We supply equipment to physiotherapy practices and hospital rehabilitation wards. They ask us for a motor-driven ankle rehabilitation training machine, for seated patients who can't yet move the joint themselves after an injury or a stroke.

1. It carries one strapped foot and leads it round a cone about the ankle. The therapist sets the cone's half-angle without tools, from zero to at least 18 degrees, in steps of 4 degrees or less.
2. It makes up to 30 turns a minute, both ways, with 15 kg of leg on the foot support and the ankle resisting with 10 N m.
3. No more than 35 N m may reach the ankle, at any setting.
4. It survives a leg spasm of 500 N along the foot towards the toes, and a person treading on the base with 1,000 N.
5. The lower leg is supported with up to 300 N. The support's height adjusts by at least 70 mm.
6. There are two stops, one on the machine and one in the patient's hand. Each stops the motor without help from software.
7. Fingers can't reach the drive from any side, or from below.
8. It is at most 1,000 mm long, 450 mm wide and 600 mm high, and weighs at most 35 kg, so that two people can carry it between rooms.
9. It runs on 230 V through an IEC 60320 C14 inlet, draws at most 200 W, and is designed to IEC 60601-1.
10. It is used indoors and wiped down daily. Soft parts that touch the skin come off for washing.
11. We expect to sell 200 a year, at a works cost of about 1,800 euros. The maker is a small metalworking shop with two fitters. It can spend 10,000 euros on tooling for all the covers together.

## Design

**Leading the toes instead of driving the ankle**

The foot has to pitch and yaw together, so that the toes describe a circle. The obvious layout puts a motor on each of two crossed axes. I take the leg's 150 N as acting 60 mm ahead of the ankle, which makes 9 N m. With the ankle's 10 N m, the pitch axis then needs 19 N m and the yaw axis 10, so I would buy two gearmotors and two drivers, and only software would bound the cone. At 1,800 euros I want one motor, and I want the angle fixed by metal.

So the foot lies in a free gimbal, and a driven disc in front of the toes leads it by a ball joint set off the disc's centre. The ball runs 304 mm ahead of the gimbal, so a throw of 100 mm gives atan(100/304) = 18.2 degrees. At 274 mm the cone would reach 20 degrees, but feet over about 260 mm wouldn't fit, and that leaves out many men. Yaw and pitch need no stops of their own, because the ball bounds them.

A motor could set the throw too, but then power has to reach a turning disc. A hand slide does it without wires: a carriage on a 10 mm rod, with a spring plunger that drops into a drilled bar. Holes every 15 mm make steps of 2.8 degrees or less, with a last hole at 100 mm. A star knob takes out the play.

The distance from ball to gimbal grows from 304 to 320 mm as the throw grows. The cradle therefore floats along two polished rods on linear bearings. They allow 42 mm each way, and 16 mm in all is used.

**What the disc has to give, and what it mustn't**

At full throw the ball needs 19 / 0.320 = 59 N, which is 5.9 N m at the disc. The cradle's own weight and friction come on top; I estimate 8.0 N m in all, still to be tested. At 30 rpm, 9.5 N m is 30 W. A 100 W gearmotor with a 25:1 head and a 4:1 toothed belt gives 0.32 x 25 x 4 x 0.8 = 25.6 N m at 30 rpm. That is too much for an ankle, so the large pulley rides on a friction slip hub sealed at 9.5 N m. At full throw it passes 9.5 / 0.1 x 0.320 = 30 N m to the ankle, counted along the circle and without the cradle's weight, and at 90 mm 9.5 / 0.09 x 0.317 = 33.5 N m. Set to 10 N m, it would pass 35.2 N m there.

The hub can't protect smaller throws: at 45 mm the same 9.5 N m becomes 65 N m. There the controller must lower the driver's current limit. It reads the throw from the yoke's swing, by a magnet over an angle sensor in the pedestal, and takes the smallest limit until it has measured.

The spasm decides how the disc is carried. At full throw the foot points 18 degrees outward, so 500 N along it passes the front bearing at 141 mm: 71 N m of overturning. On the gearhead's own 14 mm shaft that would be 71,000 / 269 = 264 MPa, and its bearings would carry the disc. I give the disc its own 20 mm C45 shaft, in a 6204 and a 6004 set 60 mm apart. The bearings see up to about 1,330 N, and the shaft 107 MPa at its keyway. The belt puts the motor below the shaft, where there is room.

The same 500 N bends the toe bar between two screws 178 mm apart. At its centre hole, 13.6 x 6 mm of steel is left: 500 x 178 / 4 / 81.6 = 273 MPa. S235 would yield, so this one bar is S355. The tray's upturned tongue sees 500 x 42 / 117 = 179 MPa, and S235 will do.

**Holding a foot and a shin**

The tray hangs on two pins in polymer bushes and rolls 25 degrees each way with the foot, until a tab of the sole meets one of two horns. The toe pin locates it and the heel pin floats, because welded frames scatter. One double-row bearing carries the yoke on its pedestal. A tie bar under the tray joins the two slide blocks, so that they can't cock on the pitch pins.

The shin rests on a pad on a solid aluminium post, which slides 80 mm in a sleeve. To hold 300 N by friction at 0.15 on two faces, the clamp must press with about 1 kN, which an M8 hand lever gives. The lever's thread is in the sleeve, so the thin tube outside carries none of that force.

**What 200 a year and a small shop allow**

The base is steel tube with 2 mm walls, 80 x 40 and 40 x 40, sawn and welded, with a 5 mm folded upright for the drive. A 1,000 N tread midway between feet 625 mm apart gives 156 N m and 24 MPa in the beam. On the cross foot at the calf end, a tread at the root of an arm gives 1,000 x 0.14 x 0.22 / 0.36 = 86 N m and 23 MPa. Flat steel pieces are laser-cut, and bearing seats and slides are machined from 6061 or bar.

Injection moulds for console shells this size would use up the tooling money several times over. Folded sheet would be cheap, but can't form the round recess in which the disc turns. I vacuum-form four ABS covers, with draft on every wall that leaves the tool. A formed sheet has no bosses, so small ABS blocks are bonded in, eight of them with brass inserts.

The belt runs behind the front shell. The disc clears the recess by a little over 2 mm, a plate closes the console from below, and the vents are 5 mm wide. The side grips open only into the ends of two frame tubes.

**Wiring, assembly and service**

No cable goes to the disc or the cradle. The leads of the throw sensor and the hand switch run inside the beam. Each stop has two closed contacts: one breaks the motor relay's coil, the other the driver's enable. A medical 24 V supply of 200 W feeds everything.

The shaft goes into its housing on the bench, and the gearmotor onto its slotted plate. Both are bolted to the upright, then belt, front shell, display, cap and rear shell follow. The disc and slide come next, then pedestal, yoke and cradle, and the calf rest last. With the rear shell off, a jack screw tensions the belt. A new belt means taking off slide, disc and both shells, which I accept for a part that is rarely changed.

**Against the brief**

1. Cone: angle met, 0 to 18.2 degrees in steps of at most 2.8, set by plunger and knob; it stays met only if the breakaway fits. Its centre lies below the ankle, which isn't settled.
2. Speed and load: met on paper, 30 rpm both ways by the driver's direction signal, with an estimated 8.0 of 9.5 N m; the hub's setting is to be tested.
3. 35 N m at the ankle: missed. Along the circle, the hub alone comes under it only at 100 mm: on the way down the cradle's weight adds 2 to 3 N m, which takes 90 mm past 35 and leaves 100 mm about 2 N m for the hub's scatter. So the current limit must guard every throw, to be proved on a prototype. Neither limits a push towards the disc's centre, as from an ankle that stiffens near the top of the circle. The ball's socket needs a breakaway that yields across the foot in any direction, above the working load but below 35 N m, stops the motor when it yields, and holds the spasm; yaw and pitch then need padded stops of their own. The spasm pushes at the sole, 40 mm below the pitch axis, which with the ankle's 10 N m makes 500 x 0.04 + 10 = 30 N m: whether a setting fits between is to be tested.
4. Spasm: met on paper for the metal parts, with the toe bar at 273 of 355 MPa; the straps are to be tested. Tread: met for the steel tubes, under 30 MPa; the plastic cover of the cross foot is to be tested.
5. Leg support: 80 mm along the leaning post, 79 mm in height, met; the clamp's hold at 300 N is to be tested, and so is the pad's tilt, which only friction holds between its stops.
6. Stops: met by the circuit, to be tested on each machine.
7. Fingers: missed. They can't reach belt, pulleys and motor, but they can reach the turning slide.
8. Size: met, about 910 mm long with the clamp lever turned up, 404 wide and 520 high; the ball's new place makes it about 930 long. Mass: met by estimate, 30 kg.
9. Mains: 230 V and C14, met. The motor's rated 24 V x 5.5 A = 132 W leaves room below 200 W, but its 8 A peak doesn't: 192 W, the display's 5 W and the supply's losses come to more. The driver's current must be capped lower, and the draw measured. IEC 60601-1: not met while the slide can trap a finger; insulation and leakage current are to be worked out, then tested.
10. Washing: met. Bootie and calf cushion come off by hook and loop, and the display is sealed into its cap. Wiping: not shown. The ABS must be tried with the wards' disinfectants, and exposed blackened steel changed to stainless.
11. Cost: not costed. One motor, a hand-set throw, formed covers and bought drive parts serve it. Before release, parts and hours must be added up against 1,800 euros, and the four covers' tools against 10,000.

Some questions remain. The tray has 293 mm between its toe end and the heel cuff, so feet over about 290 mm don't fit. That length leaves the cone little to spare: the breakaway may add no more than 3 mm, which gives atan(100/307) = 18.0 degrees. The gimbal's axes cross 36 mm above the insole, lower than most ankles, so the shin moves: an ankle 75 mm up by 39 x sin 18.2 = 12 mm each way. The buyer must say which feet have to fit and whether the shin may move so; for longer feet or a still shin, tray and gimbal must be redrawn. The slide in front of the disc is open to a hand. It needs a cover turning with it, its slot for the ball too narrow for a finger, and no drive while it's open for setting. At full throw an end of the toe bar comes within 14 mm of the plane of the carriage's face, so the ball must stand some 20 mm farther out, or fingers are trapped against the cover. Without the breakaway, if the current limit fails at a throw of 15 mm, the ball sees 633 N, which is 193 N m at the ankle, though over a cone of only 3 degrees, and I estimate 1,020 N on a carriage bearing rated at 1,100. With the ball 20 mm farther out that would be about 1,600 N, so the breakaway must be settled first. There is no holding brake; the driver brakes into a resistor. After a stop the leg can therefore sink, so the motor needs a spring-applied brake, released through the motor relay; its space has to be found.

Not yet in the model that follows, nor costed:
- breakaway with stops, slide cover, the ball's new place, brake, and stainless steel for the exposed blackened parts: all hold up its release.

design.py (build123d, millimetres) builds the pieces and their assembly, and ends with product, the parts list, where each made piece names the folder of its shop programs. Its other words: bodies: what moves as one, the first standing still; joins: how the copies of a body hold; joints: a tree, each at 0 in the pose drawn; stops: copies that meet at the end of a range; loops: pins that close a linkage; couples: gears, screws, belts and cables; cables: drawn only; order: each copy with the way it comes from, and how far; show: about six seconds of the product at work; beside: lies by the product; in_place: wound, tied or threaded where it sits; carries: the load of its use; yearly: how many are made in a year; spec: the ratings, loads, sizes and flows of such a product; drives: what moves each axis; tools: tool points with their payload. Part 1 of 4:

FILE: design.py
"""Ankle rehabilitation trainer: a driven disc leads the toe of a gimballed foot cradle round a circle."""
from collections import namedtuple
from functools import cache
from math import acos, atan2, cos, degrees, hypot, radians, sin, sqrt, tan

from build123d import *


X, Y, Z = Vector(1, 0, 0), Vector(0, 1, 0), Vector(0, 0, 1)
UP = (Align.CENTER, Align.CENTER, Align.MIN)
DOWN = (Align.CENTER, Align.CENTER, Align.MAX)
SIDES = (-1, 1)
CORNERS = [(a, b) for a in SIDES for b in SIDES]
PITCH = {3: 0.5, 4: 0.7, 5: 0.8, 6: 1, 8: 1.25}
LEAD, PLAY = 0.3, 0.1

# ---- Axes
AXIS_Z = 254
GIMBAL_X, BALL_X = 382, 78
ECCENTRIC, ECCENTRIC_MAX = 45, 100
YAW = degrees(atan2(ECCENTRIC, GIMBAL_X - BALL_X))
BALL_U = -hypot(ECCENTRIC, GIMBAL_X - BALL_X)

# ---- Welded base
FOOT_H, FOOT_D = 10, 30
BEAM_W, BEAM_H, TUBE_WALL, TUBE_R = 80, 40, 2, 3
BEAM_Z, BEAM_TOP = FOOT_H + BEAM_H / 2, FOOT_H + BEAM_H
CONSOLE_ARM_X, CONSOLE_ARM_END, CONSOLE_FOOT_Y = -101, 188, 160
FOOT_ARM_X, FOOT_ARM_W, FOOT_ARM_END, FOOT_Y = 524, 40, 192, 180
BEAM_END = FOOT_ARM_X + FOOT_ARM_W / 2
RIVET_NUT = {6: (9, 14), 8: (11, 16)}
PLUG_X, PLUG_D = 346, 16
GROMMET_X, GROMMET_D, GROMMET_BORE = -185, 20, 15  # the leads pass with their plugs on
POST_X, POST_LEAN, POST_L = 512, 11, 239
WEB_X, UPRIGHT_W, UPRIGHT_T, UPRIGHT_BACK, WEB_TOP = -58, 160, 5, -141, 436
WEB_BACK = WEB_X - UPRIGHT_T
FLANGE_STEP_X = -74
PLATE_T = 3
FLOOR_T, FLOOR_GAP = 1.5, 5
HEAD_DEPTH, HEAD_BACK, HEAD_FRONT, HEAD_W, WING_FRONT, WING_W = 30, -52, 36, 180, 8, 256
HEAD_WINDOW = (26, 44)
INLET_PLATE_W, INLET_PLATE_H, INLET_T, INLET_BAND, INLET_STEP, INLET_Y, INLET_UP = 180, 118, 4, 48, 33, 60, 80
INLET_CUT, INLET_SCREWS, BACK_SCREW_Y, BACK_SCREW_UP = (28, 48), 40, 72, 22

# ---- Console skin
WALL, SEAM_GAP = 3, 0.6
FRONT_X, FRONT_Z, FRONT_LEAN, CROWN, FRONT_R = -10, 70, 30, 12, 14
HALF_W, WAIST, SKIN_TOP = 190, 24, 460
FRONT_DRAFT, REAR_TAPER = 3, 0.3
SEAM = [(-170, FOOT_H), (-105, 243), (-70, 466)]
REAR_X, REAR_LEAN, REAR_R = -260, 9, 25
RIM_X, RIM_R, RECESS_R, RECESS_X, RECESS_DRAFT, CONE_ANGLE, CONE_FOOT = 10, 6, 145, -20, 2, 35, -28
BLEND_R = 10
SHAFT_HOLE_D = 36
GRIP_W, GRIP_H, GRIP_Z, GRIP_R = 74, 25, 31.5, 4
NOTCH_GAP, ROUTED_R = 1, 4
WELL_Z, WELL_BACK, WELL_D = (241, 436), 40, 11
WELL_MOUTH = [(-14, 2.5), (17.5, WELL_D / 2)]
WELL_W, WELL_LOW, WELL_START, WELL_SEAT, WELL_END, LUG_END = 20, 11, -20, 27, 36, 60
VENT_L, VENT_W, VENT_PITCH, VENT_ROWS, VENT_UP = 120, 5, 12, 5, (160, 370)
INLET_WINDOW = (54, 64)
SLOPE, PANEL_X, PANEL_Z = 20, -100, 490.5
CAP_H, CAP_DRAFT, CAP_R = 14, 16, 9
GLASS, GLASS_R, PICTURE, PANE_GAP, SEALANT_W = (132, 216), 2.5, (106, 188), 1.2, 1
STOP_AT, STOP_DISH_D, STOP_DISH_H, STOP_HOLE_D = (33, -132), 42, 3, 22.3  # IEC 60947-5-1 panel hole
STOP_STROKE, SOUND_AT, SOUND_D = 4, (-62, 117), 6
MEMBRANE_D, MEMBRANE_T = 11, 0.3  # keeps liquid out of the sound hole
CAP_BOSSES = [(s, y) for s in (-42, -2) for y in (-119, 119)]
CAP_BOSS_D, INSERT_D, INSERT_L = 14, 5.6, 8  # hole for an M4 heat-set insert, whose 6.3 knurl melts into the wall
DISPLAY_SCREWS = [(26 * a, 55 * b) for a, b in CORNERS]

# ---- Cover of the cross foot
COVER_T, COVER_DRAFT, COVER_R, COVER_EDGE_R = 2, 3, 6, 3
COVER_BOW_X, COVER_END_X, COVER_BACK_X, COVER_HALF, COVER_NOTCH_X = 461, 495, 560, 202, 541
COVER_SCREW_Y, COVER_SCREW_Z, COVER_HOLE_D = 168, 24, 10
COVER_LUG_W, COVER_LUG_T, COVER_LUG_LOW = 24, 6, 16
LEAD_HOLE_D, LEAD_HOLE_Y, LEAD_D = 18, 130, 3.5
M12_D, M12_SCREWS, M12_FLANGE_T, M12_BACK, M12_NOSE = 12, 22, 2, 14, 10  # IEC 61076-2-101 socket of the hand switch
COIL_AT, COIL_HEADING, COIL_BOW, COIL_R, COIL_PITCH, COIL_TURNS = (471, 160), 12, 110, 7.25, 4, 32
HAND_AT, HAND_D, HAND_L, HAND_BUTTON = (365, 214), 22, 72, (14, 6)

# ---- Drive: 60 mm gearhead, HTD 5M belt, slip hub, 6204 and 6004 bearings
BELT_CENTRES, BELT_W, BELT_T, BELT_PITCH, TEETH = 141, 15, 1.7, 5, (18, 72)
MOTOR_Z = AXIS_Z - BELT_CENTRES
PULLEY_R = [n * BELT_PITCH / 6.2832 - 0.57 for n in TEETH]
PULLEY_BACK, PULLEY_FRONT, PULLEY_WEB, PULLEY_RIM_BORE = -48, -27, (-42, -36), 98
SLIP_NM = 9.5  # the slip hub is set to this torque and sealed: it carries the rated leg against the ankle's working torque
SLIP_D, SLIP_BARREL_D, SLIP_BACK, SLIP_FRONT, LINING_T = 45, 35, -58, -25, 2.5
MOTOR_PILOT, MOTOR_PCD, MOTOR_SHAFT_D, MOTOR_SHAFT_L = 50, 70, 14, 36
MOTOR_SCREWS = [(a * MOTOR_PCD / sqrt(8), b * MOTOR_PCD / sqrt(8)) for a, b in CORNERS]
MOTOR_PLATE_W, MOTOR_PLATE_H, MOTOR_PLATE_T, MOTOR_CLAMPS, MOTOR_SLOT, MOTOR_WINDOW_D = 102, 72, 5, (84, 50), 6, 36
MOTOR_X = WEB_BACK - MOTOR_PLATE_T
JACK_Y, JACK_W, JACK_REACH, JACK_OUT, JACK_ROOT, JACK_T, JACK_GAP = 36, 20, 30, 20, 42, 6, 10  # a screw in a lug of the web pushes the motor plate down
JACK_Z = MOTOR_Z + JACK_ROOT + 2 * MOTOR_PLATE_T
MAIN_BEARING, BEARING_X = (20, 47, 14), -63  # locates the shaft
REAR_BEARING, REAR_BEARING_BACK = (20, 42, 12), -136  # floats in the housing
BEARING_BACK, REAR_BEARING_X = BEARING_X - MAIN_BEARING[2], REAR_BEARING_BACK + REAR_BEARING[2]
SPIGOT_D, HOUSING_D, HOUSING_FLANGE_D, HOUSING_FLANGE_T, HOUSING_PCD, PASSAGE_D = 56, 58, 84, 12, 70, 42.4
HOUSING_SCREWS = [(a * HOUSING_PCD / sqrt(8), b * HOUSING_PCD / sqrt(8)) for a, b in CORNERS]
SEAT_GRIP, SEAT_SLIP = 0.02, 0.02  # bearing seats bored N7, the floating one G7
CLIP_D, CLIP_GROOVE, CLIP_T = 49.5, 1.85, 1.75  # DIN 472 groove for a 47 bore
SEAT_D, NOSE_D, SHOULDER_D, SPACER_BORE = 20.01, 19.98, 26, 20.2
NUT_D, NUT_H, NUT_PITCH, RELIEF_D, RELIEF_W = 20, 6, 1, 18.4, 3  # KM4 bearing nut
SHAFT_BACK = REAR_BEARING_BACK - NUT_H - 3
SENSOR_X, SENSOR_GAP, MARK_L, MARK_DEPTH = -100, 1, 14, 3  # the index sensor reads a flat on the shaft's shoulder
KEY, KEY_L, KEYWAY_W, KEY_DEPTH, KEY_TOP = 6, 25, 5.98, 3.5, 12.8  # DIN 6885 keys for a 20 shaft
SHELL_POSTS = [(55 * a, AXIS_Z + 75 * b) for a, b in CORNERS]

# ---- Electrics, on the flanges of the upright
BAY_X = -109
SUPPLY, SUPPLY_Z, SUPPLY_HOLES = (62, 103, 40), 250, (44, 80)
DRIVER, DRIVER_Z, DRIVER_HOLES = (61, 96, 24), 150, (44, 88)
BOARD, BOARD_Z, BOARD_HOLES, BOARD_LIFT = (60, 110, 1.6), 310, (50, 100), 8
RESISTOR, RESISTOR_Z, RESISTOR_HOLES, RESISTOR_FOOT = (50, 14.2, 15), 110, (39.7, 21.4), 3  # 50 W aluminium-clad case
EARTH_X, EARTH_Z = (-128, -112), 170  # one screw for the inlet's earth, one for the supply's
SADDLE_H, SADDLES = 24, [(1, -95, 160), (1, -114, 330), (-1, -120, 215), (-1, -100, 215), (-1, -125, 392)]  # flange, x and z of the cable holders

# ---- Disc and eccentric slide
DISC_D, DISC_T, DISC_X, DISC_BORE = 284, 8, -7, 32
ARM_ANGLE, ARM_T, HUB_D, ARM_W, ARM_L, ARM_TAIL, ARM_BORE = 40, 15, 60, 24, 112, 46, 20
ARM_SCREWS = [(17 * a, 17 * b) for a, b in CORNERS] + [(76, 0)]
ARM_SPIGOT_D, ARM_SPIGOT_L = DISC_BORE - 0.04, DISC_X - SLIP_FRONT  # pilots the disc and bears on the slip hub
END_WASHER_D, END_WASHER_T, END_WASHER_SINK = 30, 4, 3.5  # with its screw it draws arm, slip hub and bearing against the shaft's shoulder
SET_SCREW_UP, SET_FLAT, SET_FLAT_L = 6.5, 9, 11  # the set screw bears on a flat
RING_BOSS_AT, RING_BOSS_D, RING_BOSS_H, RING_PIN_UP, RING_LEAN = 98, 14, 14, 7, 50
RING_STUD_L = 12
RING_WIRE, RING_R, RING_STEM, RING_TAIL, RING_TURN = 3, 9.5, 36, 6, 300
SLIDE_HALF, BLOCK_T, BLOCK_H, BLOCK_FOOT_L, BLOCK_FOOT_T, BLOCK_NOSE = 139, 10, 20, 30, 8, 8
BLOCK_SCREW_Y = (106, 119)
ROD_X, ROD_D, ROD_BORE, LINEAR_D = 22, 9.96, 10, 19
LINEAR_SEAT = 19.05  # 3/4 inch reamer: room for retaining compound
BAR_X, BAR_W, BAR_H, INDEX_D, INDEX_PITCH, STOP_Y = 43.5, 12, 10, 5, 15, 121
INDEX_DEPTH = 5  # blind, so that the star knob bears on solid metal
BAR_SCREW_Y = SLIDE_HALF - BLOCK_T / 2
CARRIAGE_W, CARRIAGE_TOP, CARRIAGE_LOW, CARRIAGE_BACK, CARRIAGE_X, CARRIAGE_R = 26, 18, -28, 34, 50, 12.5
FACE_T = 12
FACE_SCREWS = [(y, z) for y in (-8.5, 8.5) for z in (-21, 12)]
STOP_D, STOP_L = 22, 14  # collars: a plunger holds each, a side screw sets its play
PLUNGER_STROKE, PLUNGER_DIP = 5, 4

# ---- Cradle: x along the foot toward the heel, origin where pitch, yaw and roll cross
RAIL, RAIL_WALL, RAIL_R, RAIL_Y, RAIL_FRONT = 18, 1.5, 2, 89, -251
CROSS_T, FRONT_BAR_T, FRONT_BAR_H, GUSSET, GUSSET_T = 4, 5, 22, 20, 3
TOE_T, TOE_H, TOE_HALF, TOE_GAP, TOE_SPACER_D = 6, 22, 99, 15, 10
TOE_X = RAIL_FRONT - FRONT_BAR_T - TOE_GAP
FLOAT_Z, FLOAT_HALF, LUG_W = -25, 57, 16
SLIDER_L, SLIDER_IN, SLIDER_HALF, SLIDER_LOW, EAR_Y, EAR_H = 30, 76, 13.5, -67, 99, 10
TIE_W, TIE_T, TIE_SCREW_Y = 24, 6, (84, 100)  # joins the slide blocks under the tray, so that they can't cock
BUSH_BORE, BUSH_D, BUSH_L, BUSH_FLANGE_D, BUSH_FLANGE_T = 10, 12, 5, 18, 1  # ISO 3547 flanged bush
END_PLAY = 0.3  # each side of a bush, for the scatter of the weldments
PIN_D, PIN_BORE, PIN_FLANGE_D, PIN_FLANGE_T = 9.95, 5.3, 15, 1.4
PIN_L, PIN_PILOT = 8, 2  # a pitch pin stands in a seat of its block, and its flange runs clear of the yoke plate
ROLL_PIN_D, HEEL_FLOAT = 9.8, 2.5  # the toe pin locates the tray and the heel pin floats each way, for the scatter of the weldments
TOE_PIN_L, HEEL_PIN_L = BUSH_L + 2 * END_PLAY, BUSH_L + 2 * HEEL_FLOAT
PIN_GRIP, TOE_PIN_GRIP = PIN_L + PIN_FLANGE_T, TOE_PIN_L + PIN_FLANGE_T
SOLE_Z, TRAY_T, TRAY_HALF, TRAY_SHOULDER, TONGUE_HALF, TONGUE_END, TONGUE_R = -40, 4, 56, -210, 22, -238, 14
TRAY_FRONT = RAIL_FRONT + END_PLAY + BUSH_FLANGE_T
FOREFOOT_HALF, FOREFOOT_END, STRAP_SLOT_X, STRAP_SLOT_Y, STRAP_SLOT = 60, -72, -119, 51.5, (81, 8)
ROLL_RANGE, TAB_W, APRON_R, APRON_LOW, APRON_HALF = 25, 12, 37, -41, (50, 36)  # a tab of the sole swings between two horns of the rear bar
HEEL_X, HEEL_HALF, HEEL_R, HEEL_T, HEEL_TOP, HEEL_FRONT, HEEL_LOW = 52, 54, 40, 2, 13, -78, -32
HEEL_BOSS_D, HEEL_BOSS_L, HEEL_SPIGOT_D = 16, 4, 10
REAR_BAR_X, REAR_BAR_H = HEEL_X + HEEL_BOSS_L + HEEL_FLOAT + BUSH_FLANGE_T, RAIL + 2
RAIL_BACK = REAR_BAR_X + CROSS_T
CLOTH_T, INSOLE_T, BINDING_W, BINDING_T = 3, 4, 8, 0.8
INSOLE_HALF = HEEL_HALF - HEEL_T - CLOTH_T
CUFF_FRONT, CUFF_EDGE, CUFF_BACK_Z = -80, [(-80, 26), (-45, 44), (HEEL_X - HEEL_R, 48)], 28
INSTEP_FRONT, INSTEP_Z, INSTEP_R, INSTEP_Y = -140, 6, INSOLE_HALF - CLOTH_T / 2, CLOTH_T / 2
TOE_WRAP_FRONT, TOE_WRAP_R, TOE_WRAP_Z = -228, 27, -4
STRAP_TURN, STRAP_END, TOE_LAP = 140, 5, 24  # strap and wrap close by hook and loop on two flaps from the far side
STRAP_UNDER, TAIL_TOP = 80, -15  # strap and tail pass the slots and close by hook and loop under the tray
TAIL_X, TAIL_W, TAIL_Y, TAIL_R, TAIL_TURN, TAIL_DROP = -128, 60, -56, 10, 35, 6

# ---- Yoke and pedestal
YOKE_HALF, YOKE_W, YOKE_T, YOKE_TOP, YOKE_LOW, YOKE_CORNER, YOKE_BAR_H = 110, 60, 6, 14, -117, 7, 30
YOKE_BAR_Z = YOKE_LOW + YOKE_BAR_H / 2
SLIDER_OUT = YOKE_HALF - BUSH_FLANGE_T - END_PLAY
SPOT_D, SPOT_DEPTH, DOWEL_X, DOWEL_DEPTH = 16, 2, 18, 7
YAW_BEARING, YAW_WINDOW_D = (20, 47, 20.6), 36  # 3204, two rows in angular contact
YAW_CAP, YAW_CAP_T, YAW_CAP_SPIGOT, YAW_CAP_POCKET, YAW_CAP_SCREWS = (58, 72), 11, 2, 7, (42, 56)  # clamps the outer ring
YAW_CAP_RIM_T, YAW_CAP_CROWN_D = 7, 45  # the rim lies low, under the edge of the rolled and pitched tray
YOKE_BAR_TOP = YOKE_LOW + YOKE_BAR_H
YAW_TOP = AXIS_Z + YOKE_BAR_TOP - YAW_CAP_SPIGOT
YAW_SEAT_Z = YAW_TOP - YAW_BEARING[2]
MAGNET, THROW_SENSOR_D, THROW_SENSOR_L, THROW_SENSOR_HEAD = (6, 2), 12, 14, 2  # the yoke's swing tells the controller the throw
LOCK_D, LOCK_Z, LOCK_DEPTH, CORD_Y, CORD_D, CORD_DEPTH = 4.2, YOKE_LOW + 4, 6, (-75, -16), 4, 8
PEDESTAL_L, PEDESTAL_T, PEDESTAL_SCREW_Y = 40, 6, 30
COLUMN_D, COLUMN_SPIGOT_D = 30, 19.8
COLUMN_BORE, COLUMN_WAY_D = 11, 16  # the throw sensor's lead runs down the column into the beam

# ---- Calf rest
SLEEVE_H, SLEEVE_EDGE, SLEEVE_DEPTH, SLEEVE_PLAY = 6, 2, 42, 0.2
RELIEF_HOLE_D, RELIEF_INSET = 8, 2.5  # drilled corners of the sleeve's window
SLEEVE_SCREWS = [(-11.5, POST_L - 9), (-11.5, POST_L - 34)]
INNER_D, INNER_W, INNER_TOP, CALF_PIVOT, CALF_TRAVEL = 19, 50, 286.5, 268, 80
CLAMP_Z = 225
PULL_STOP_Z = POST_L - SLEEVE_DEPTH - CALF_TRAVEL - 3.5
CALF_TILT, TILT_RANGE = 25, 20
TILT_STOP_R, TILT_STOP_D = 13, 8.5  # the head of an M5 screw stands in a slot of the far ear
CALF_EAR_R, CALF_EAR_HALF, CALF_UP, NYLON_T = 13, 25, 20, 1.6
CALF_EAR_Y = INNER_W / 2 + NYLON_T
CALF_FRONT, CALF_BACK, CALF_HALF, CALF_TONGUE, CALF_TONGUE_HALF = -57, 48, 50, -86, 32
PAD_X, PAD_L, PAD_W, PAD_T, PAD_R, WRAP_T = -20, 138, 88, 20, 8, 2
TAPE, TAPE_X, TAPE_T = (100, 75), -5, 1  # hook and loop, by which the cushion comes off to be washed
PAD_Z = CALF_UP + PLATE_T + 2 * TAPE_T
WRAP_X, WRAP_W, WRAP_R, WRAP_Z, FLAP_SHIFT, FLAP_TURN, FLAP_L = -10, 80, (PAD_W + WRAP_T) / 2, 65, 10, 54, 14
WRAP_DROP, FLAP_RETURN = 17, 32  # the wrap runs on inside the flap, whose spare end is folded back: they close on a calf of 400 round

# ---- Frames of the groups
PANEL = Location((PANEL_X, 0, PANEL_Z), (0, SLOPE, 0))
BACK = Location(Plane((REAR_X, 0, FOOT_H), x_dir=-Y, z_dir=(-cos(radians(REAR_LEAN)), 0, sin(radians(REAR_LEAN)))))
DISC = Location((0, 0, AXIS_Z))
SHAFT = DISC * Location(Plane((0, 0, 0), x_dir=(0, cos(radians(ARM_ANGLE)), sin(radians(ARM_ANGLE))), z_dir=X))
CARRIAGE = Location((0, ECCENTRIC, AXIS_Z))
CRADLE = Location((GIMBAL_X, 0, AXIS_Z), (0, 0, -YAW))
POST = Location((POST_X, 0, BEAM_TOP), (0, POST_LEAN, 0))
CALF = POST * Location((0, 0, CALF_PIVOT), (0, -POST_LEAN - CALF_TILT, 0))


# ---- Holes: mouth, way into the metal, size, depth, "drill", "ream" or "tap", blind or through, mouth diameter
Bore = namedtuple("Bore", "at way d depth kind blind mouth pitch")


def drilled(at, way, d, depth, blind=False, mouth=0):
    return Bore(Vector(at), way, d, depth, "drill", blind, mouth, 0)


def reamed(at, way, d, depth, blind=False):
    return Bore(Vector(at), way, d, depth, "ream", blind, d + 2 * LEAD, 0)


def tapped(at, way, d, depth, blind=False, pitch=0):
    return Bore(Vector(at), way, d, depth, "tap", blind, d + LEAD, pitch or PITCH[d])


def pilot(hole):
    """Diameter and full depth of the drill that opens a hole."""
    d = hole.d - {"drill": 0, "ream": 0.2, "tap": hole.pitch}[hole.kind]
    return round(d + 0.001, 1), hole.depth + hole.blind * 3 * hole.pitch


def on(at, way=Z):
    """A place whose z axis points the given way."""
    return Location(Plane(at, z_dir=way))


def cut_holes(holes):
    for hole in holes:
        d, depth = pilot(hole)
        with Locations(on(hole.at, hole.way)):
            Cylinder(hole.d / 2, hole.depth, align=UP, mode=Mode.SUBTRACT)
            if hole.mouth:
                Cone(hole.mouth / 2, d / 4, hole.mouth / 2 - d / 4, align=UP, mode=Mode.SUBTRACT)
            if hole.blind:
                Cylinder(d / 2, depth, align=UP, mode=Mode.SUBTRACT)
                with Locations((0, 0, depth)):
                    Cone(d / 2, 0, 0.3 * d, align=UP, mode=Mode.SUBTRACT)


def outline(points, radius=0):
    """A polygon, with its corners rounded."""
    with BuildSketch() as sketch:
        with BuildLine():
            Polyline(points, close=True)
        make_face()
        if radius:
            fillet(sketch.vertices(), radius)
    return sketch.sketch


def half_section(points):
    """The (radius, z) outline of a turned piece."""
    return Plane.XZ * outline(points)


def ring_section(bore, d, z0, z1, edge=LEAD):
    return half_section([(bore / 2, z0), (d / 2 - edge, z0), (d / 2, z0 + edge), (d / 2, z1 - edge), (d / 2 - edge, z1), (bore / 2, z1)])


def tube_section(w, h, wall=TUBE_WALL, r=TUBE_R):
    with BuildSketch() as sketch:
        RectangleRounded(w, h, r)
        RectangleRounded(w - 2 * wall, h - 2 * wall, r - wall, mode=Mode.SUBTRACT)
    return sketch.sketch


def across(y):
    """The plane of a side view at y: its x and y are the piece's x and z, and it extrudes toward -y."""
    return Plane.XZ.offset(-y)


def tangent(point, r, side):
    """Where a line from the point touches a circle about the origin."""
    angle = atan2(point[1], point[0]) + side * acos(r / hypot(*point))
    return r * cos(angle), r * sin(angle)


def spot(frame, x, y, z):
    return (frame * Location((x, y, z))).position


def aim(frame, way):
    return spot(frame, *way) - frame.position


# ---- Console skin

def corner_x(z):
    return FRONT_X - FRONT_LEAN * ((z - FRONT_Z) / (SKIN_TOP - FRONT_Z)) ** 2


def corner_y(z):
    return HALF_W - WAIST * ((z - FOOT_H) / (SKIN_TOP - FOOT_H)) ** 2


@cache
def seam_circle():
    arc = Edge.make_three_point_arc(*SEAM)
    return arc.arc_center.X, arc.arc_center.Y, arc.radius


def seam_x(z):
    x, height, r = seam_circle()
    return x + sqrt(r * r - (z - height) ** 2)


def rear_x(z):
    return REAR_X + (z - FOOT_H) * tan(radians(REAR_LEAN))


def front_side(x, z):
    return corner_y(z) + (corner_x(z) - x) * tan(radians(FRONT_DRAFT))


def rear_side(x, z):
    return front_side(seam_x(z), z) - (seam_x(z) - x) * REAR_TAPER


def front_section(z, wall, back):
    x, y = corner_x(z), corner_y(z)
    with BuildSketch() as plan:
        with BuildLine():
            ThreePointArc((x - wall, wall - y), (x + CROWN - wall, 0), (x - wall, y - wall))
            Polyline((x - wall, y - wall), (back, front_side(back, z) - wall), (back, wall - front_side(back, z)), (x - wall, wall - y))
        make_face()
        fillet(plan.vertices().group_by(Axis.X)[-1], FRONT_R - wall)
    return Plane.XY.offset(z) * plan.sketch


def rear_section(z, wall, front):
    x = rear_x(z) + wall / cos(radians(REAR_LEAN))
    half = [rear_side(at, z) - wall * hypot(1, REAR_TAPER) for at in (x, front)]
    with BuildSketch() as plan:
        add(outline([(x, -half[0]), (front, -half[1]), (front, half[1]), (x, half[0])]))
        fillet(plan.vertices().group_by(Axis.X)[0], REAR_R - wall)
    return Plane.XY.offset(z) * plan.sketch


LEVELS = range(0, 526, 105)


def bell_sections(wall):
    """The cone that rises to the rim, and the recess inside it."""
    r, cone, draft = RIM_R - wall, radians(CONE_ANGLE), radians(RECESS_DRAFT)
    centre, floor = Vector(RIM_X - RIM_R, RECESS_R + RIM_R), RECESS_X - wall
    outer, crest, inner = centre + r * Vector(sin(cone), cos(cone)), centre + Vector(r, 0), centre + r * Vector(sin(draft), -cos(draft))
    foot_x = CONE_FOOT - wall
    foot, root = (foot_x, outer.Y + (outer.X - foot_x) * tan(cone)), (floor, inner.Y - (inner.X - floor) * tan(draft))
    with BuildSketch() as bell:
        with BuildLine():
            ThreePointArc(outer, crest, inner)
            Polyline(inner, (inner.X, 0), (foot_x, 0), foot, outer)
        make_face()
    with BuildSketch() as recess:
        add(outline([(floor, 0), root, (RIM_X + 1, inner.Y + (RIM_X + 1 - inner.X) * tan(draft)), (RIM_X + 1, 0)]))
        fillet(recess.vertices().group_by(Axis.X)[0].sort_by(Axis.Y)[-1], RIM_R + wall)
    return DISC * bell.sketch, DISC * recess.sketch


@cache
def front_body(wall=0, back=SEAM[0][0] - 10):
    bell, recess = bell_sections(wall)
    with BuildPart() as body:
        loft([front_section(z, wall, back - wall) for z in LEVELS])
        revolve(bell, Axis(DISC.position, X))
        cone = body.faces().filter_by(GeomType.CONE)[0]
        fillet([edge for edge in cone.edges() if edge.geom_type == GeomType.BSPLINE], BLEND_R + wall)
        revolve(recess, Axis(DISC.position, X), mode=Mode.SUBTRACT)
    return body.part


@cache
def rear_body(wall=0, front=SEAM[-1][0] + 10):
    with BuildPart() as body:
        loft([rear_section(z, wall, front + wall) for z in LEVELS])
    return body.part


def panel_z(x, depth):
    """Height, at x, of the plane that lies so deep under the sloping top."""
    return PANEL_Z - (x - PANEL_X) * tan(radians(SLOPE)) - depth / cos(radians(SLOPE))


def meets_cap(edge):
    """(x, z) where an upright edge of the console meets the rim of the cap."""
    z = PANEL_Z
    for _ in range(8):
        z = panel_z(edge(z), CAP_H)
    return edge(z), z


def side_view(side):
    """What a shell keeps of its moulding, seen from the side: 1 the front shell, -1 the rear."""
    far = RIM_X + 5 if side > 0 else REAR_X - 5
    seam = [(x + side * SEAM_GAP / 2, z) for x, z in (SEAM[0], SEAM[1], meets_cap(seam_x))]
    seam[-1] = (seam[-1][0], panel_z(seam[-1][0], CAP_H + SEAM_GAP))
    with BuildSketch() as view:
        with BuildLine():
            ThreePointArc(seam)
            Polyline(seam[-1], (far, panel_z(far, CAP_H + SEAM_GAP)), (far, FOOT_H), seam[0])
        make_face()
    return view.sketch


def grip_opening():
    with BuildSketch() as opening:
        with Locations((CONSOLE_ARM_X, GRIP_Z)):
            RectangleRounded(GRIP_W, GRIP_H, GRIP_R)
    return opening.sketch


def beam_notch():
    with BuildSketch() as notch:
        RectangleRounded(BEAM_W + 2 * NOTCH_GAP, 2 * (BEAM_TOP + NOTCH_GAP), ROUTED_R)
    return notch.sketch


FRONT_SHELL_HOLES = [drilled((RECESS_X, y, z), -X, 6, WALL) for y, z in SHELL_POSTS]


def make_front_shell():
    with BuildPart() as shell:
        add(front_body())
        extrude(across(2 * HALF_W) * side_view(1), 4 * HALF_W, dir=-Y, mode=Mode.INTERSECT)
        add(front_body(WALL), mode=Mode.SUBTRACT)
        extrude(across(0) * grip_opening(), 2 * HALF_W, both=True, mode=Mode.SUBTRACT)
        extrude(Plane.YZ * beam_notch(), RIM_X, both=True, mode=Mode.SUBTRACT)
        cut_holes([drilled((RECESS_X, 0, AXIS_Z), -X, SHAFT_HOLE_D, WALL), *FRONT_SHELL_HOLES])
    return shell.part


def well_frame(side, z, wall_of):
    """On the axis of a shell screw, where it pierces the skin; z points out of the given wall."""
    x = seam_x(z) - WELL_BACK
    lean = wall_of(x, z + 0.5) - wall_of(x, z - 0.5)
    return Location(Plane((x, side * rear_side(x, z), z), x_dir=X, z_dir=(0, side, -lean)))


WELLS = [well_frame(side, z, rear_side) for side in SIDES for z in WELL_Z]
LUGS = [well_frame(side, z, front_side) for side in SIDES for z in WELL_Z]


def well_opening(well):
    """The drop-shaped mouth of a screw well, seen from the side."""
    (tail, tail_r), (head, head_r) = WELL_MOUTH
    lean = acos((tail_r - head_r) / (head - tail))
    small, large = (Vector(x + r * cos(lean), r * sin(lean)) for x, r in WELL_MOUTH)
    with BuildSketch() as mouth:
        with BuildLine():
            ThreePointArc(small, (tail - tail_r, 0), (small.X, -small.Y))
            Line((small.X, -small.Y), (large.X, -large.Y))
            ThreePointArc((large.X, -large.Y), (head + head_r, 0), large)
            Line(large, small)
        make_face()
    return Pos(well.position) * (across(0) * mouth.sketch)


def back_openings():
    """Vents and the window of the mains inlet, in the plane of the back wall."""
    with BuildSketch() as openings:
        with Locations([(0, up + k * VENT_PITCH) for up in VENT_UP for k in range(VENT_ROWS)]):
            SlotOverall(VENT_L, VENT_W)
        with Locations((-INLET_Y, INLET_UP)):
            RectangleRounded(*INLET_WINDOW, ROUTED_R)
    return openings.sketch


BACK_HOLES = [drilled(spot(BACK, s * BACK_SCREW_Y, BACK_SCREW_UP, 0), aim(BACK, -Z), 5, WALL + 1) for s in SIDES]


def make_rear_shell():
    with BuildPart() as shell:
        add(rear_body())
        extrude(across(2 * HALF_W) * side_view(-1), 4 * HALF_W, dir=-Y, mode=Mode.INTERSECT)
        add(rear_body(WALL), mode=Mode.SUBTRACT)
        extrude(BACK * back_openings(), 2 * WALL, both=True, mode=Mode.SUBTRACT)
        for well in WELLS:
            extrude(well_opening(well), 5 * WALL, both=True, mode=Mode.SUBTRACT)
        cut_holes(BACK_HOLES)
    return shell.part


def cap_plan(wall):
    """The rim of the cap, which follows both shells."""
    along = lambda x, z: (x - PANEL_X) * cos(radians(SLOPE)) - (z - PANEL_Z) * sin(radians(SLOPE))
    crown, corner, seam, rear = (meets_cap(edge) for edge in (lambda z: corner_x(z) + CROWN, corner_x, seam_x, rear_x))
    side = [(along(*corner), corner_y(corner[1])), (along(*seam), front_side(*seam)), (along(*rear), rear_side(*rear))]
    with BuildSketch() as plan:
        with BuildLine():
            ThreePointArc((side[0][0], -side[0][1]), (along(*crown), 0), side[0])
            Polyline(*side, *((s, -y) for s, y in reversed(side)))
        make_face()
        fillet(plan.vertices().sort_by(Axis.X)[-2:], FRONT_R)
        fillet(plan.vertices().sort_by(Axis.X)[:4], REAR_R)
        if wall:
            offset(amount=-wall)
    return plan.sketch


def drafted(plan, z0, z1, draft):
    """A prism that narrows upward."""
    with BuildPart() as prism:
        extrude(Plane.XY.offset(z0) * Face(plan.face().outer_wire()), z1 - z0, dir=Z, taper=draft)
    return prism.part


@cache
def cap_body(wall=0, skirt=0):
    lean = radians(CAP_DRAFT)
    with BuildPart() as body:
        add(drafted(cap_plan(wall / cos(lean) - skirt * tan(lean)), -CAP_H - skirt, -wall, CAP_DRAFT))
        fillet(body.faces().sort_by(Axis.Z)[-1].edges(), CAP_R - wall)
        with Locations((*STOP_AT, -STOP_DISH_H - wall)):
            Cone(STOP_DISH_D / 2 - 2 + wall / 2, STOP_DISH_D / 2 + 2 + wall / 2, 2 * STOP_DISH_H, align=UP, mode=Mode.SUBTRACT)
    return body.part


def screen_window():
    with BuildSketch() as window:
        RectangleRounded(*(size + 2 * SEALANT_W for size in GLASS), GLASS_R + SEALANT_W)
    return window.sketch


CAP_HOLES = [drilled((*STOP_AT, -STOP_DISH_H), -Z, STOP_HOLE_D, WALL), drilled((*SOUND_AT, 0), -Z, SOUND_D, WALL)]


def make_top_cap():
    with BuildPart() as cap:
        add(cap_body())
        add(cap_body(WALL, 1), mode=Mode.SUBTRACT)
        extrude(screen_window(), -CAP_H, mode=Mode.SUBTRACT)
        cut_holes(CAP_HOLES)
    return cap.part


def make_screw_well():
    rise = lambda x: x * REAR_TAPER - WALL * hypot(1, REAR_TAPER) - 2 * PLAY
    with BuildPart() as well:
        extrude(across(0) * outline([(WELL_START, -WELL_LOW), (WELL_END, -WELL_LOW), (WELL_END, rise(WELL_END)), (WELL_START, rise(WELL_START))]), WELL_W / 2, both=True)
        cut_holes([drilled((WELL_SEAT, 0, 0), -X, WELL_D, WELL_SEAT - WELL_START), drilled((WELL_SEAT, 0, 0), X, 4.5, WELL_END - WELL_SEAT)])
    return well.part


def make_shell_lug():
    rise = lambda x: WELL_BACK * REAR_TAPER - WALL - 1.5 * PLAY - (x - WELL_BACK) * tan(radians(FRONT_DRAFT))
    heel = WELL_BACK + 4
    with BuildPart() as lug:
        extrude(across(0) * outline([(WELL_END, -WELL_LOW), (LUG_END, -WELL_LOW), (LUG_END, rise(LUG_END)), (heel, rise(heel)), (WELL_END, 5)]), WELL_W / 2, both=True)
        cut_holes([drilled((WELL_END, 0, 0), X, INSERT_D, INSERT_L + 2)])
    return lug.part


CAP_BOSS_L = HEAD_DEPTH - WALL
CAP_BOSS_HOLE = drilled((0, 0, 0), Z, INSERT_D, INSERT_L + 2, blind=True)


def make_cap_boss():
    with BuildPart() as boss:
        revolve(ring_section(0, CAP_BOSS_D, 0, CAP_BOSS_L), Axis.Z)
        cut_holes([CAP_BOSS_HOLE])
    return boss.part


@cache
def cover_body(wall=0, skirt=0):
    with BuildSketch() as plan:
        with BuildLine():
            ThreePointArc((COVER_END_X, -COVER_HALF), (COVER_BOW_X, 0), (COVER_END_X, COVER_HALF))
            Polyline((COVER_END_X, COVER_HALF), (COVER_BACK_X, COVER_HALF), (COVER_BACK_X, -COVER_HALF), (COVER_END_X, -COVER_HALF))
        make_face()
        fillet(plan.vertices(), COVER_R)
        if wall:
            offset(amount=skirt * tan(radians(COVER_DRAFT)) - wall)
    with BuildPart() as body:
        add(drafted(plan.sketch, FOOT_H - skirt, BEAM_TOP + COVER_T - wall, COVER_DRAFT))
        fillet(body.faces().sort_by(Axis.Z)[-1].edges(), COVER_EDGE_R - wall)
    return body.part


def cover_notch():
    with BuildSketch() as notch:
        with Locations((COVER_BOW_X, 0)):
            RectangleRounded(2 * (COVER_NOTCH_X - COVER_BOW_X), BEAM_W + 6 * NOTCH_GAP, ROUTED_R + 1)
    return notch.sketch


COVER_HOLES = [*(drilled((COVER_BOW_X, s * COVER_SCREW_Y, COVER_SCREW_Z), X, COVER_HOLE_D, 38) for s in SIDES), drilled((COVER_BACK_X, LEAD_HOLE_Y, BEAM_Z), -X, LEAD_HOLE_D, 6)]


def make_foot_cover():
    with BuildPart() as cover:
        add(cover_body())
        add(cover_body(COVER_T, 1), mode=Mode.SUBTRACT)
        extrude(cover_notch(), 2 * BEAM_TOP, mode=Mode.SUBTRACT)
        cut_holes(COVER_HOLES)
    return cover.part


def make_cover_lug():
    with BuildPart() as lug:
        with BuildSketch():
            with Locations((0, (COVER_LUG_LOW + BEAM_TOP) / 2 - COVER_SCREW_Z)):
                Rectangle(COVER_LUG_W, BEAM_TOP - COVER_LUG_LOW)
            Circle(2.5, mode=Mode.SUBTRACT)
        extrude(amount=COVER_LUG_T)
    return lug.part


# ---- Welded base

INLET_PLATE = BACK * Location((0, 0, -WALL - INLET_T))
BEAM_START = rear_x(BEAM_Z) + (WALL + INLET_T) / cos(radians(REAR_LEAN))
BEAM_HOLES = [
    *(drilled((GIMBAL_X, s * PEDESTAL_SCREW_Y, BEAM_H / 2), -Z, RIVET_NUT[6][0], TUBE_WALL) for s in SIDES),
    drilled((PLUG_X, 0, BEAM_H / 2), -Z, PLUG_D, TUBE_WALL),
    drilled((GIMBAL_X, 0, BEAM_H / 2), -Z, COLUMN_WAY_D, TUBE_WALL),
    drilled((GROMMET_X, 0, BEAM_H / 2), -Z, GROMMET_D, TUBE_WALL),
    drilled((FOOT_ARM_X, BEAM_W / 2, 0), -Y, GROMMET_D, TUBE_WALL),
]


def make_beam():
    with BuildPart() as beam:
        extrude(Plane.YZ.offset(BEAM_END) * tube_section(BEAM_W, BEAM_H), BEAM_END - REAR_X, dir=-X)
        split(bisect_by=Plane((BEAM_START, 0, 0), z_dir=aim(BACK, -Z)))
        cut_holes(BEAM_HOLES)
    return beam.part


CONSOLE_ARM_HOLES = [drilled((0, CONSOLE_FOOT_Y, -BEAM_H / 2), Z, RIVET_NUT[8][0], TUBE_WALL)]
FOOT_ARM_HOLES = [
    drilled((0, FOOT_Y, -BEAM_H / 2), Z, RIVET_NUT[8][0], TUBE_WALL),
    *(drilled((s * FOOT_ARM_W / 2, COVER_SCREW_Y, COVER_SCREW_Z - BEAM_Z), -s * X, 3.4, TUBE_WALL) for s in SIDES),
    drilled((FOOT_ARM_W / 2, LEAD_HOLE_Y, 0), -X, M12_D + 0.5, TUBE_WALL),
    *(drilled((FOOT_ARM_W / 2, LEAD_HOLE_Y + s * M12_SCREWS / 2, 0), -X, 2.3, TUBE_WALL) for s in SIDES),
]


def make_console_arm():
    with BuildPart() as arm:
        extrude(across(BEAM_W / 2) * tube_section(BEAM_W, BEAM_H), CONSOLE_ARM_END - BEAM_W / 2, dir=Y)
        cut_holes(CONSOLE_ARM_HOLES)
    return arm.part


def make_foot_arm():
    with BuildPart() as arm:
        extrude(across(BEAM_W / 2) * tube_section(FOOT_ARM_W, BEAM_H), FOOT_ARM_END - BEAM_W / 2, dir=Y)
        cut_holes(FOOT_ARM_HOLES)
    return arm.part


POST_HOLES = [drilled((BEAM_H / 2, 0, CLAMP_Z), -X, 9, TUBE_WALL), *(drilled((x, -BEAM_W / 2, z), Y, 3.2, TUBE_WALL) for x, z in SLEEVE_SCREWS)]
ON_BEAM = Plane((0, 0, 0), z_dir=(-sin(radians(POST_LEAN)), 0, cos(radians(POST_LEAN))))


def make_post():
    with BuildPart() as post:
        extrude(Plane.XY.offset(POST_L) * tube_section(BEAM_H, BEAM_W), POST_L + BEAM_H, dir=-Z)
        split(bisect_by=ON_BEAM)
        cut_holes(POST_HOLES)
    return post.part


def bay(side, z, u=0, v=0, out=0):
    """A place on the outside of one of the upright's flanges."""
    return Location(Plane((BAY_X, side * UPRIGHT_W / 2, z), x_dir=-side * X, z_dir=side * Y)) * Location((u, v, out))


def pattern(pitches):
    return [(a * pitches[0] / 2, b * pitches[1] / 2) for a, b in CORNERS]


EARTHS = [bay(1, EARTH_Z, BAY_X - x) for x in EARTH_X]
SADDLE_SEATS = [bay(side, z, side * (BAY_X - x)) for side, x, z in SADDLES]
RESISTOR_SEAT, RESISTOR_SCREWS = bay(1, RESISTOR_Z), pattern(RESISTOR_HOLES)[::3]
UPRIGHT_HOLES = [
    *(tapped((WEB_X, y, z), -X, 5, UPRIGHT_T) for y, z in SHELL_POSTS),
    *(tapped((WEB_X, y, MOTOR_Z + z), -X, 5, UPRIGHT_T) for y, z in pattern(MOTOR_CLAMPS)),
    *(tapped(bay(-1, BOARD_Z, *at).position, Y, 3, UPRIGHT_T) for at in pattern(BOARD_HOLES)),
    *(tapped(bay(-1, DRIVER_Z, *at).position, Y, 3, UPRIGHT_T) for at in pattern(DRIVER_HOLES)),
    *(tapped(spot(RESISTOR_SEAT, *at, 0), -Y, 3, UPRIGHT_T) for at in RESISTOR_SCREWS),
    *(drilled(bay(1, SUPPLY_Z, *at).position, -Y, 3.4, UPRIGHT_T) for at in pattern(SUPPLY_HOLES)),
    *(tapped(seat.position, aim(seat, -Z), 4, UPRIGHT_T) for seat in EARTHS + SADDLE_SEATS),
]
FLANGE_TOP = [(x, panel_z(x, HEAD_DEPTH + PLATE_T)) for x in (FLANGE_STEP_X, UPRIGHT_BACK)]


def web_openings():
    """The housing's pilot and screws, and the window through which the small pulley passes."""
    with BuildSketch() as openings:
        with Locations((0, AXIS_Z)):
            Circle(SPIGOT_D / 2 + PLAY)
            with Locations(HOUSING_SCREWS):
                Circle(3.3)
        with Locations((0, MOTOR_Z)):
            SlotCenterToCenter(MOTOR_SLOT, MOTOR_WINDOW_D, rotation=90)
    return openings.sketch


def make_upright():
    with BuildPart() as upright:
        with BuildSketch(Plane.XY.offset(BEAM_TOP)):
            with Locations((UPRIGHT_BACK, 0)):
                RectangleRounded(2 * (WEB_X - UPRIGHT_BACK), UPRIGHT_W, 2 * UPRIGHT_T)
                RectangleRounded(2 * (WEB_BACK - UPRIGHT_BACK), UPRIGHT_W - 2 * UPRIGHT_T, UPRIGHT_T, mode=Mode.SUBTRACT)
        extrude(amount=PANEL_Z)
        side = [(UPRIGHT_BACK, BEAM_TOP), (WEB_X + 1, BEAM_TOP), (WEB_X + 1, WEB_TOP), (FLANGE_STEP_X, WEB_TOP), *FLANGE_TOP]
        extrude(across(UPRIGHT_W) * outline(side), 2 * UPRIGHT_W, dir=-Y, mode=Mode.INTERSECT)
        extrude(Plane.YZ.offset(WEB_X) * web_openings(), UPRIGHT_T, dir=-X, mode=Mode.SUBTRACT)
        cut_holes(UPRIGHT_HOLES)
    return upright.part


JACK_HOLES = [tapped((-JACK_OUT, 0, JACK_T), -Z, 5, JACK_T)]


def make_jack_lug():
    with BuildPart() as lug:
        with BuildSketch() as plan:
            Rectangle(JACK_REACH, JACK_W, align=(Align.MAX, Align.CENTER))
            fillet(plan.vertices().group_by(Axis.X)[0], 4)
        extrude(amount=JACK_T)
        cut_holes(JACK_HOLES)
    return lug.part


def make_head_plate():
    half = [(HEAD_FRONT, HEAD_W / 2), (WING_FRONT, HEAD_W / 2), (WING_FRONT, WING_W / 2), (HEAD_BACK, WING_W / 2)]
    with BuildPart() as plate:
        with BuildSketch():
            add(outline(half + [(s, -y) for s, y in reversed(half)], 5))
            RectangleRounded(*HEAD_WINDOW, 8, mode=Mode.SUBTRACT)
            with Locations(CAP_BOSSES + DISPLAY_SCREWS):
                Circle(2.25, mode=Mode.SUBTRACT)
        extrude(amount=PLATE_T)
    return plate.part


INLET_PLATE_HOLES = [
    *(tapped((s * BACK_SCREW_Y, BACK_SCREW_UP, INLET_T), -Z, 4, INLET_T) for s in SIDES),
    *(tapped((s * INLET_SCREWS / 2 - INLET_Y, INLET_UP, INLET_T), -Z, 3, INLET_T) for s in SIDES),
]


def make_inlet_plate():
    with BuildPart() as plate:
        with BuildSketch():
            half = INLET_PLATE_W / 2
            add(outline([(-half, 1.5), (half, 1.5), (half, INLET_BAND), (-INLET_STEP, INLET_BAND), (-INLET_STEP, INLET_PLATE_H), (-half, INLET_PLATE_H)], 5))
            with Locations((-INLET_Y, INLET_UP)):
                RectangleRounded(*INLET_CUT, 1.5, mode=Mode.SUBTRACT)
        extrude(amount=INLET_T)
        cut_holes(INLET_PLATE_HOLES)
    return plate.part


def make_floor_plate():
    """Closes the console from below, so that no finger reaches the belt."""
    rear, seam, front = REAR_X + FLOOR_GAP, SEAM[0][0], corner_x(FOOT_H) - FLOOR_GAP
    half = [(x, side(x, FOOT_H) - FLOOR_GAP) for x, side in ((front, front_side), (seam, rear_side), (rear, rear_side))]
    with BuildPart() as plate:
        with BuildSketch() as plan:
            with BuildLine():
                ThreePointArc((front, -half[0][1]), (front + CROWN, 0), half[0])
                Polyline(*half, *((x, -y) for x, y in reversed(half)))
            make_face()
            fillet(plan.vertices().group_by(Axis.X)[-1], FRONT_R - FLOOR_GAP)
            fillet(plan.vertices().group_by(Axis.X)[0], REAR_R - FLOOR_GAP)
            with Locations([(CONSOLE_ARM_X, s * CONSOLE_FOOT_Y) for s in SIDES]):
                Circle(FOOT_D / 2 + 1, mode=Mode.SUBTRACT)
        extrude(amount=FLOOR_T, dir=Z)
    return plate.part


# ---- Drive: the z of these pieces lies along the shaft

MOTOR_PLATE_HOLES = [drilled((*at, MOTOR_PLATE_T), -Z, 5.5, MOTOR_PLATE_T, mouth=11.2) for at in MOTOR_SCREWS]


def motor_plate_outline():
    """As far as the root of the tab on which the jack screw bears."""
    with BuildSketch() as plan:
        RectangleRounded(MOTOR_PLATE_W, MOTOR_PLATE_H, 3)
        with Locations((JACK_Y, 0)):
            Rectangle(JACK_W, JACK_ROOT, align=(Align.CENTER, Align.MIN))
        Circle(MOTOR_PILOT / 2 + PLAY, mode=Mode.SUBTRACT)
        with Locations(pattern(MOTOR_CLAMPS)):
            SlotCenterToCenter(MOTOR_SLOT, 5.5, rotation=90, mode=Mode.SUBTRACT)
    return plan.sketch


def make_motor_plate():
    t = MOTOR_PLATE_T
    with BuildPart() as plate:
        extrude(motor_plate_outline(), t, dir=Z)
        with BuildSketch(across(JACK_ROOT)):
            with Locations((JACK_Y, t / 2)):
                Rectangle(JACK_W, t)
        revolve(axis=Axis((0, JACK_ROOT, -t), -X), revolution_arc=90)
        with Locations((JACK_Y, JACK_ROOT + 1.5 * t, -t)):
            Box(JACK_W, t, JACK_REACH - 2 * t, align=DOWN)
        cut_holes(MOTOR_PLATE_HOLES)
    return plate.part


HOUSING_BACK = REAR_BEARING_BACK - 3
HOUSING_HOLES = [*(tapped((x, y, WEB_BACK), -Z, 6, HOUSING_FLANGE_T) for x, y in HOUSING_SCREWS),
                 tapped((0, HOUSING_D / 2, SENSOR_X), -Y, 8, (HOUSING_D - PASSAGE_D) / 2 + 1, pitch=1)]
# (diameter, z) from the front: the main bearing's seat, a passage for the rear bearing, and its seat
HOUSING_BORE = [(MAIN_BEARING[1] - SEAT_GRIP + 1.2, WEB_X), (MAIN_BEARING[1] - SEAT_GRIP, WEB_X - 1), (MAIN_BEARING[1] - SEAT_GRIP, BEARING_BACK), (PASSAGE_D, BEARING_BACK),
                (PASSAGE_D, REAR_BEARING_X + 4), (REAR_BEARING[1] + SEAT_SLIP, REAR_BEARING_X + 3), (REAR_BEARING[1] + SEAT_SLIP, HOUSING_BACK)]


def solid_section(steps):
    """The half section of a solid whose outline is given by (diameter, z)."""
    return half_section([(0, steps[0][1]), *((d / 2, z) for d, z in steps), (0, steps[-1][1])])

def make_bearing_housing():
    flange_back = WEB_BACK - HOUSING_FLANGE_T
    with BuildPart() as housing:
        revolve(ring_section(0, HOUSING_D, HOUSING_BACK, WEB_BACK, 0.5), Axis.Z)
        revolve(ring_section(0, HOUSING_FLANGE_D, flange_back, WEB_BACK, 0.5), Axis.Z)
        revolve(ring_section(0, SPIGOT_D, flange_back, WEB_X, 0.5), Axis.Z)
        revolve(solid_section(HOUSING_BORE), Axis.Z, mode=Mode.SUBTRACT)
        with Locations((0, 0, BEARING_X)):
            Cylinder(CLIP_D / 2, CLIP_GROOVE, align=UP, mode=Mode.SUBTRACT)
        cut_holes(HOUSING_HOLES)
    return housing.part


END_WASHER_X = DISC_X + ARM_T - END_WASHER_SINK
SHAFT_NOSE = END_WASHER_X - 0.5
KEY_Z = ((SLIP_BACK + SLIP_FRONT) / 2, (SLIP_FRONT + SHAFT_NOSE) / 2)
SHAFT_TAP = tapped((0, 0, SHAFT_NOSE), -Z, 6, 18, blind=True)
SHAFT_FLATS = [(SHOULDER_D / 2 - MARK_DEPTH, SENSOR_X - MARK_L / 2, MARK_L), (SET_FLAT, SHAFT_NOSE - SET_FLAT_L, SET_FLAT_L + 1)]  # height, start and length
# (diameter, z) from the nose to the shoulder: only the bearing's own seat is a press fit
SHAFT_FRONT = [(NOSE_D - 1.6, SHAFT_NOSE), (NOSE_D, SHAFT_NOSE - 0.8), (NOSE_D, BEARING_X + 1), (SEAT_D, BEARING_X), (SEAT_D, BEARING_BACK),
               (SHOULDER_D - 2 * LEAD, BEARING_BACK), (SHOULDER_D, BEARING_BACK - LEAD)]


def nut_end(tip, face, shoulder):
    """(diameter, z) from the tip of a shaft: thread for the bearing nut, relief under the bearing's face, seat and shoulder."""
    way = 1 if shoulder > tip else -1
    return [(NUT_D - 2, tip), (NUT_D, tip + way), (NUT_D, face), (RELIEF_D, face), (RELIEF_D, face + way * RELIEF_W), (SEAT_D, face + way * RELIEF_W),
            (SEAT_D, shoulder), (SHOULDER_D - 2 * LEAD, shoulder), (SHOULDER_D, shoulder + way * LEAD)]


def keyways():
    with BuildSketch() as ways:
        with Locations([(0, z) for z in KEY_Z]):
            SlotOverall(KEY_L, KEYWAY_W, rotation=90)
    return ways.sketch


def make_main_shaft():
    with BuildPart() as shaft:
        revolve(solid_section(nut_end(SHAFT_BACK, REAR_BEARING_BACK, REAR_BEARING_X) + SHAFT_FRONT[::-1]), Axis.Z)
        extrude(Plane.YZ.offset(MAIN_BEARING[0] / 2 - KEY_DEPTH) * keyways(), KEY, dir=X, mode=Mode.SUBTRACT)
        for height, start, length in SHAFT_FLATS:
            with Locations((0, height, start)):
                Box(SHOULDER_D, SHOULDER_D, length, align=(Align.CENTER, Align.MIN, Align.MIN), mode=Mode.SUBTRACT)
        cut_holes([SHAFT_TAP])
    return shaft.part


PULLEY_SPACER_L = SLIP_BACK - BEARING_X


def make_pulley_spacer():
    with BuildPart() as spacer:
        revolve(ring_section(SPACER_BORE, SHOULDER_D, 0, PULLEY_SPACER_L), Axis.Z)
    return spacer.part


END_WASHER_HOLES = [drilled((0, 0, END_WASHER_T), -Z, 6.6, END_WASHER_T, mouth=13.5)]


def make_end_washer():
    with BuildPart() as disc:
        revolve(ring_section(0, END_WASHER_D, 0, END_WASHER_T), Axis.Z)
        cut_holes(END_WASHER_HOLES)
    return disc.part


def board_outline():
    with BuildSketch() as board:
        RectangleRounded(*BOARD[:2], 2)
        with Locations(pattern(BOARD_HOLES)):
            Circle(1.6, mode=Mode.SUBTRACT)
    return board.sketch


def make_controller_board():
    with BuildPart() as board:
        extrude(board_outline(), BOARD[2])
    return board.part


# ---- Disc and eccentric slide

DISC_BACK = DISC_X - DISC_T
BLOCK_SCREWS = [(s * y * cos(radians(ARM_ANGLE)), -s * y * sin(radians(ARM_ANGLE))) for s in SIDES for y in BLOCK_SCREW_Y]
DISC_HOLES = [*(drilled((x, y, 0), Z, 5.5, DISC_T, mouth=11.2) for x, y in ARM_SCREWS), *(tapped((x, y, 0), Z, 5, DISC_T) for x, y in BLOCK_SCREWS), reamed((0, 0, 0), Z, DISC_BORE, DISC_T)]


def make_disc():
    with BuildPart() as disc:
        Cylinder(DISC_D / 2, DISC_T, align=UP)
        cut_holes(DISC_HOLES)
    return disc.part


ARM_SEAT = reamed((0, 0, -ARM_SPIGOT_L), Z, ARM_BORE, ARM_SPIGOT_L + ARM_T)
ARM_HOLES = [tapped((x, y, 0), Z, 5, 9.5, blind=True) for x, y in ARM_SCREWS]
ARM_SINK = drilled((0, 0, ARM_T), -Z, END_WASHER_D + 0.5, END_WASHER_SINK)
ARM_SIDE_HOLES = [tapped((0, HUB_D / 2, SET_SCREW_UP), -Y, 8, (HUB_D - ARM_BORE) / 2 + 1), tapped((RING_BOSS_AT, ARM_W / 2, ARM_T / 2), -Y, 8, RING_STUD_L + 2, blind=True)]


def arm_outline():
    with BuildSketch() as plan:
        Circle(HUB_D / 2)
        with Locations(((ARM_L - ARM_TAIL) / 2, 0)):
            RectangleRounded(ARM_L + ARM_TAIL, ARM_W, 5)
        fillet(plan.vertices().filter_by(lambda v: abs(v.X) < HUB_D / 2 - 1), 8)
    return plan.sketch


def make_drive_arm():
    with BuildPart() as arm:
        extrude(arm_outline(), ARM_T)
        revolve(ring_section(0, ARM_SPIGOT_D, -ARM_SPIGOT_L, 1, 0.5), Axis.Z)
        cut_holes([ARM_SEAT, ARM_SINK, *ARM_HOLES, *ARM_SIDE_HOLES])
        Box(KEY_TOP, KEY, 2 * ARM_SEAT.depth, align=(Align.MIN, Align.CENTER, Align.CENTER), mode=Mode.SUBTRACT)
    return arm.part


RING_BOSS_HOLES = [tapped((0, 0, RING_BOSS_H), -Z, 5, RING_BOSS_H - RING_PIN_UP + 1, blind=True), drilled((-RING_BOSS_D / 2, 0, RING_PIN_UP), X, RING_WIRE + PLAY, RING_BOSS_D)]


def stud_section(d, length, thread, stud):
    """A round body with a threaded stud under it, and a relief at the shoulder."""
    root, relief = thread / 2 - 0.8 * PITCH[thread], 2 * PITCH[thread]
    return half_section([(0, -stud), (root, -stud), (thread / 2, thread / 2 - root - stud), (thread / 2, -relief), (root, -relief), (root, 0),
                         (d / 2 - LEAD, 0), (d / 2, LEAD), (d / 2, length - LEAD), (d / 2 - LEAD, length), (0, length)])


def make_ring_boss():
    with BuildPart() as boss:
        revolve(stud_section(RING_BOSS_D, RING_BOSS_H, 8, RING_STUD_L), Axis.Z)
        cut_holes(RING_BOSS_HOLES)
    return boss.part


def make_ring_pin():
    with BuildPart() as pin:
        with BuildLine() as path:
            stem = Line((-RING_TAIL, 0), (RING_STEM, 0))
            JernArc(stem @ 1, stem % 1, RING_R, -RING_TURN)
        with BuildSketch(Plane.YZ.offset(-RING_TAIL)):
            Circle(RING_WIRE / 2)
        sweep(path=path.line)
    return pin.part


BLOCK_NOSE_X = BAR_X - BAR_W / 2
BLOCK_FOOT_X, BLOCK_Y = DISC_X + BLOCK_FOOT_T, SLIDE_HALF - BLOCK_T
BLOCK_SIDE = [(DISC_X, -BLOCK_H / 2), (BLOCK_NOSE_X - BLOCK_NOSE, -BLOCK_H / 2), (BLOCK_NOSE_X, -BAR_H / 2), (BLOCK_NOSE_X, BAR_H / 2), (BLOCK_NOSE_X - BLOCK_NOSE, BLOCK_H / 2), (DISC_X, BLOCK_H / 2)]
BLOCK_ROD_HOLE = reamed((ROD_X, BLOCK_T, 0), -Y, ROD_BORE, BLOCK_T)
BLOCK_HOLES = [*(drilled((BLOCK_FOOT_X, y - BLOCK_Y, 0), -X, 5.5, BLOCK_FOOT_T, mouth=11.2) for y in BLOCK_SCREW_Y), tapped((BLOCK_NOSE_X, BLOCK_T / 2, 0), -X, 5, BLOCK_NOSE_X - ROD_X - ROD_BORE / 2 + 1)]
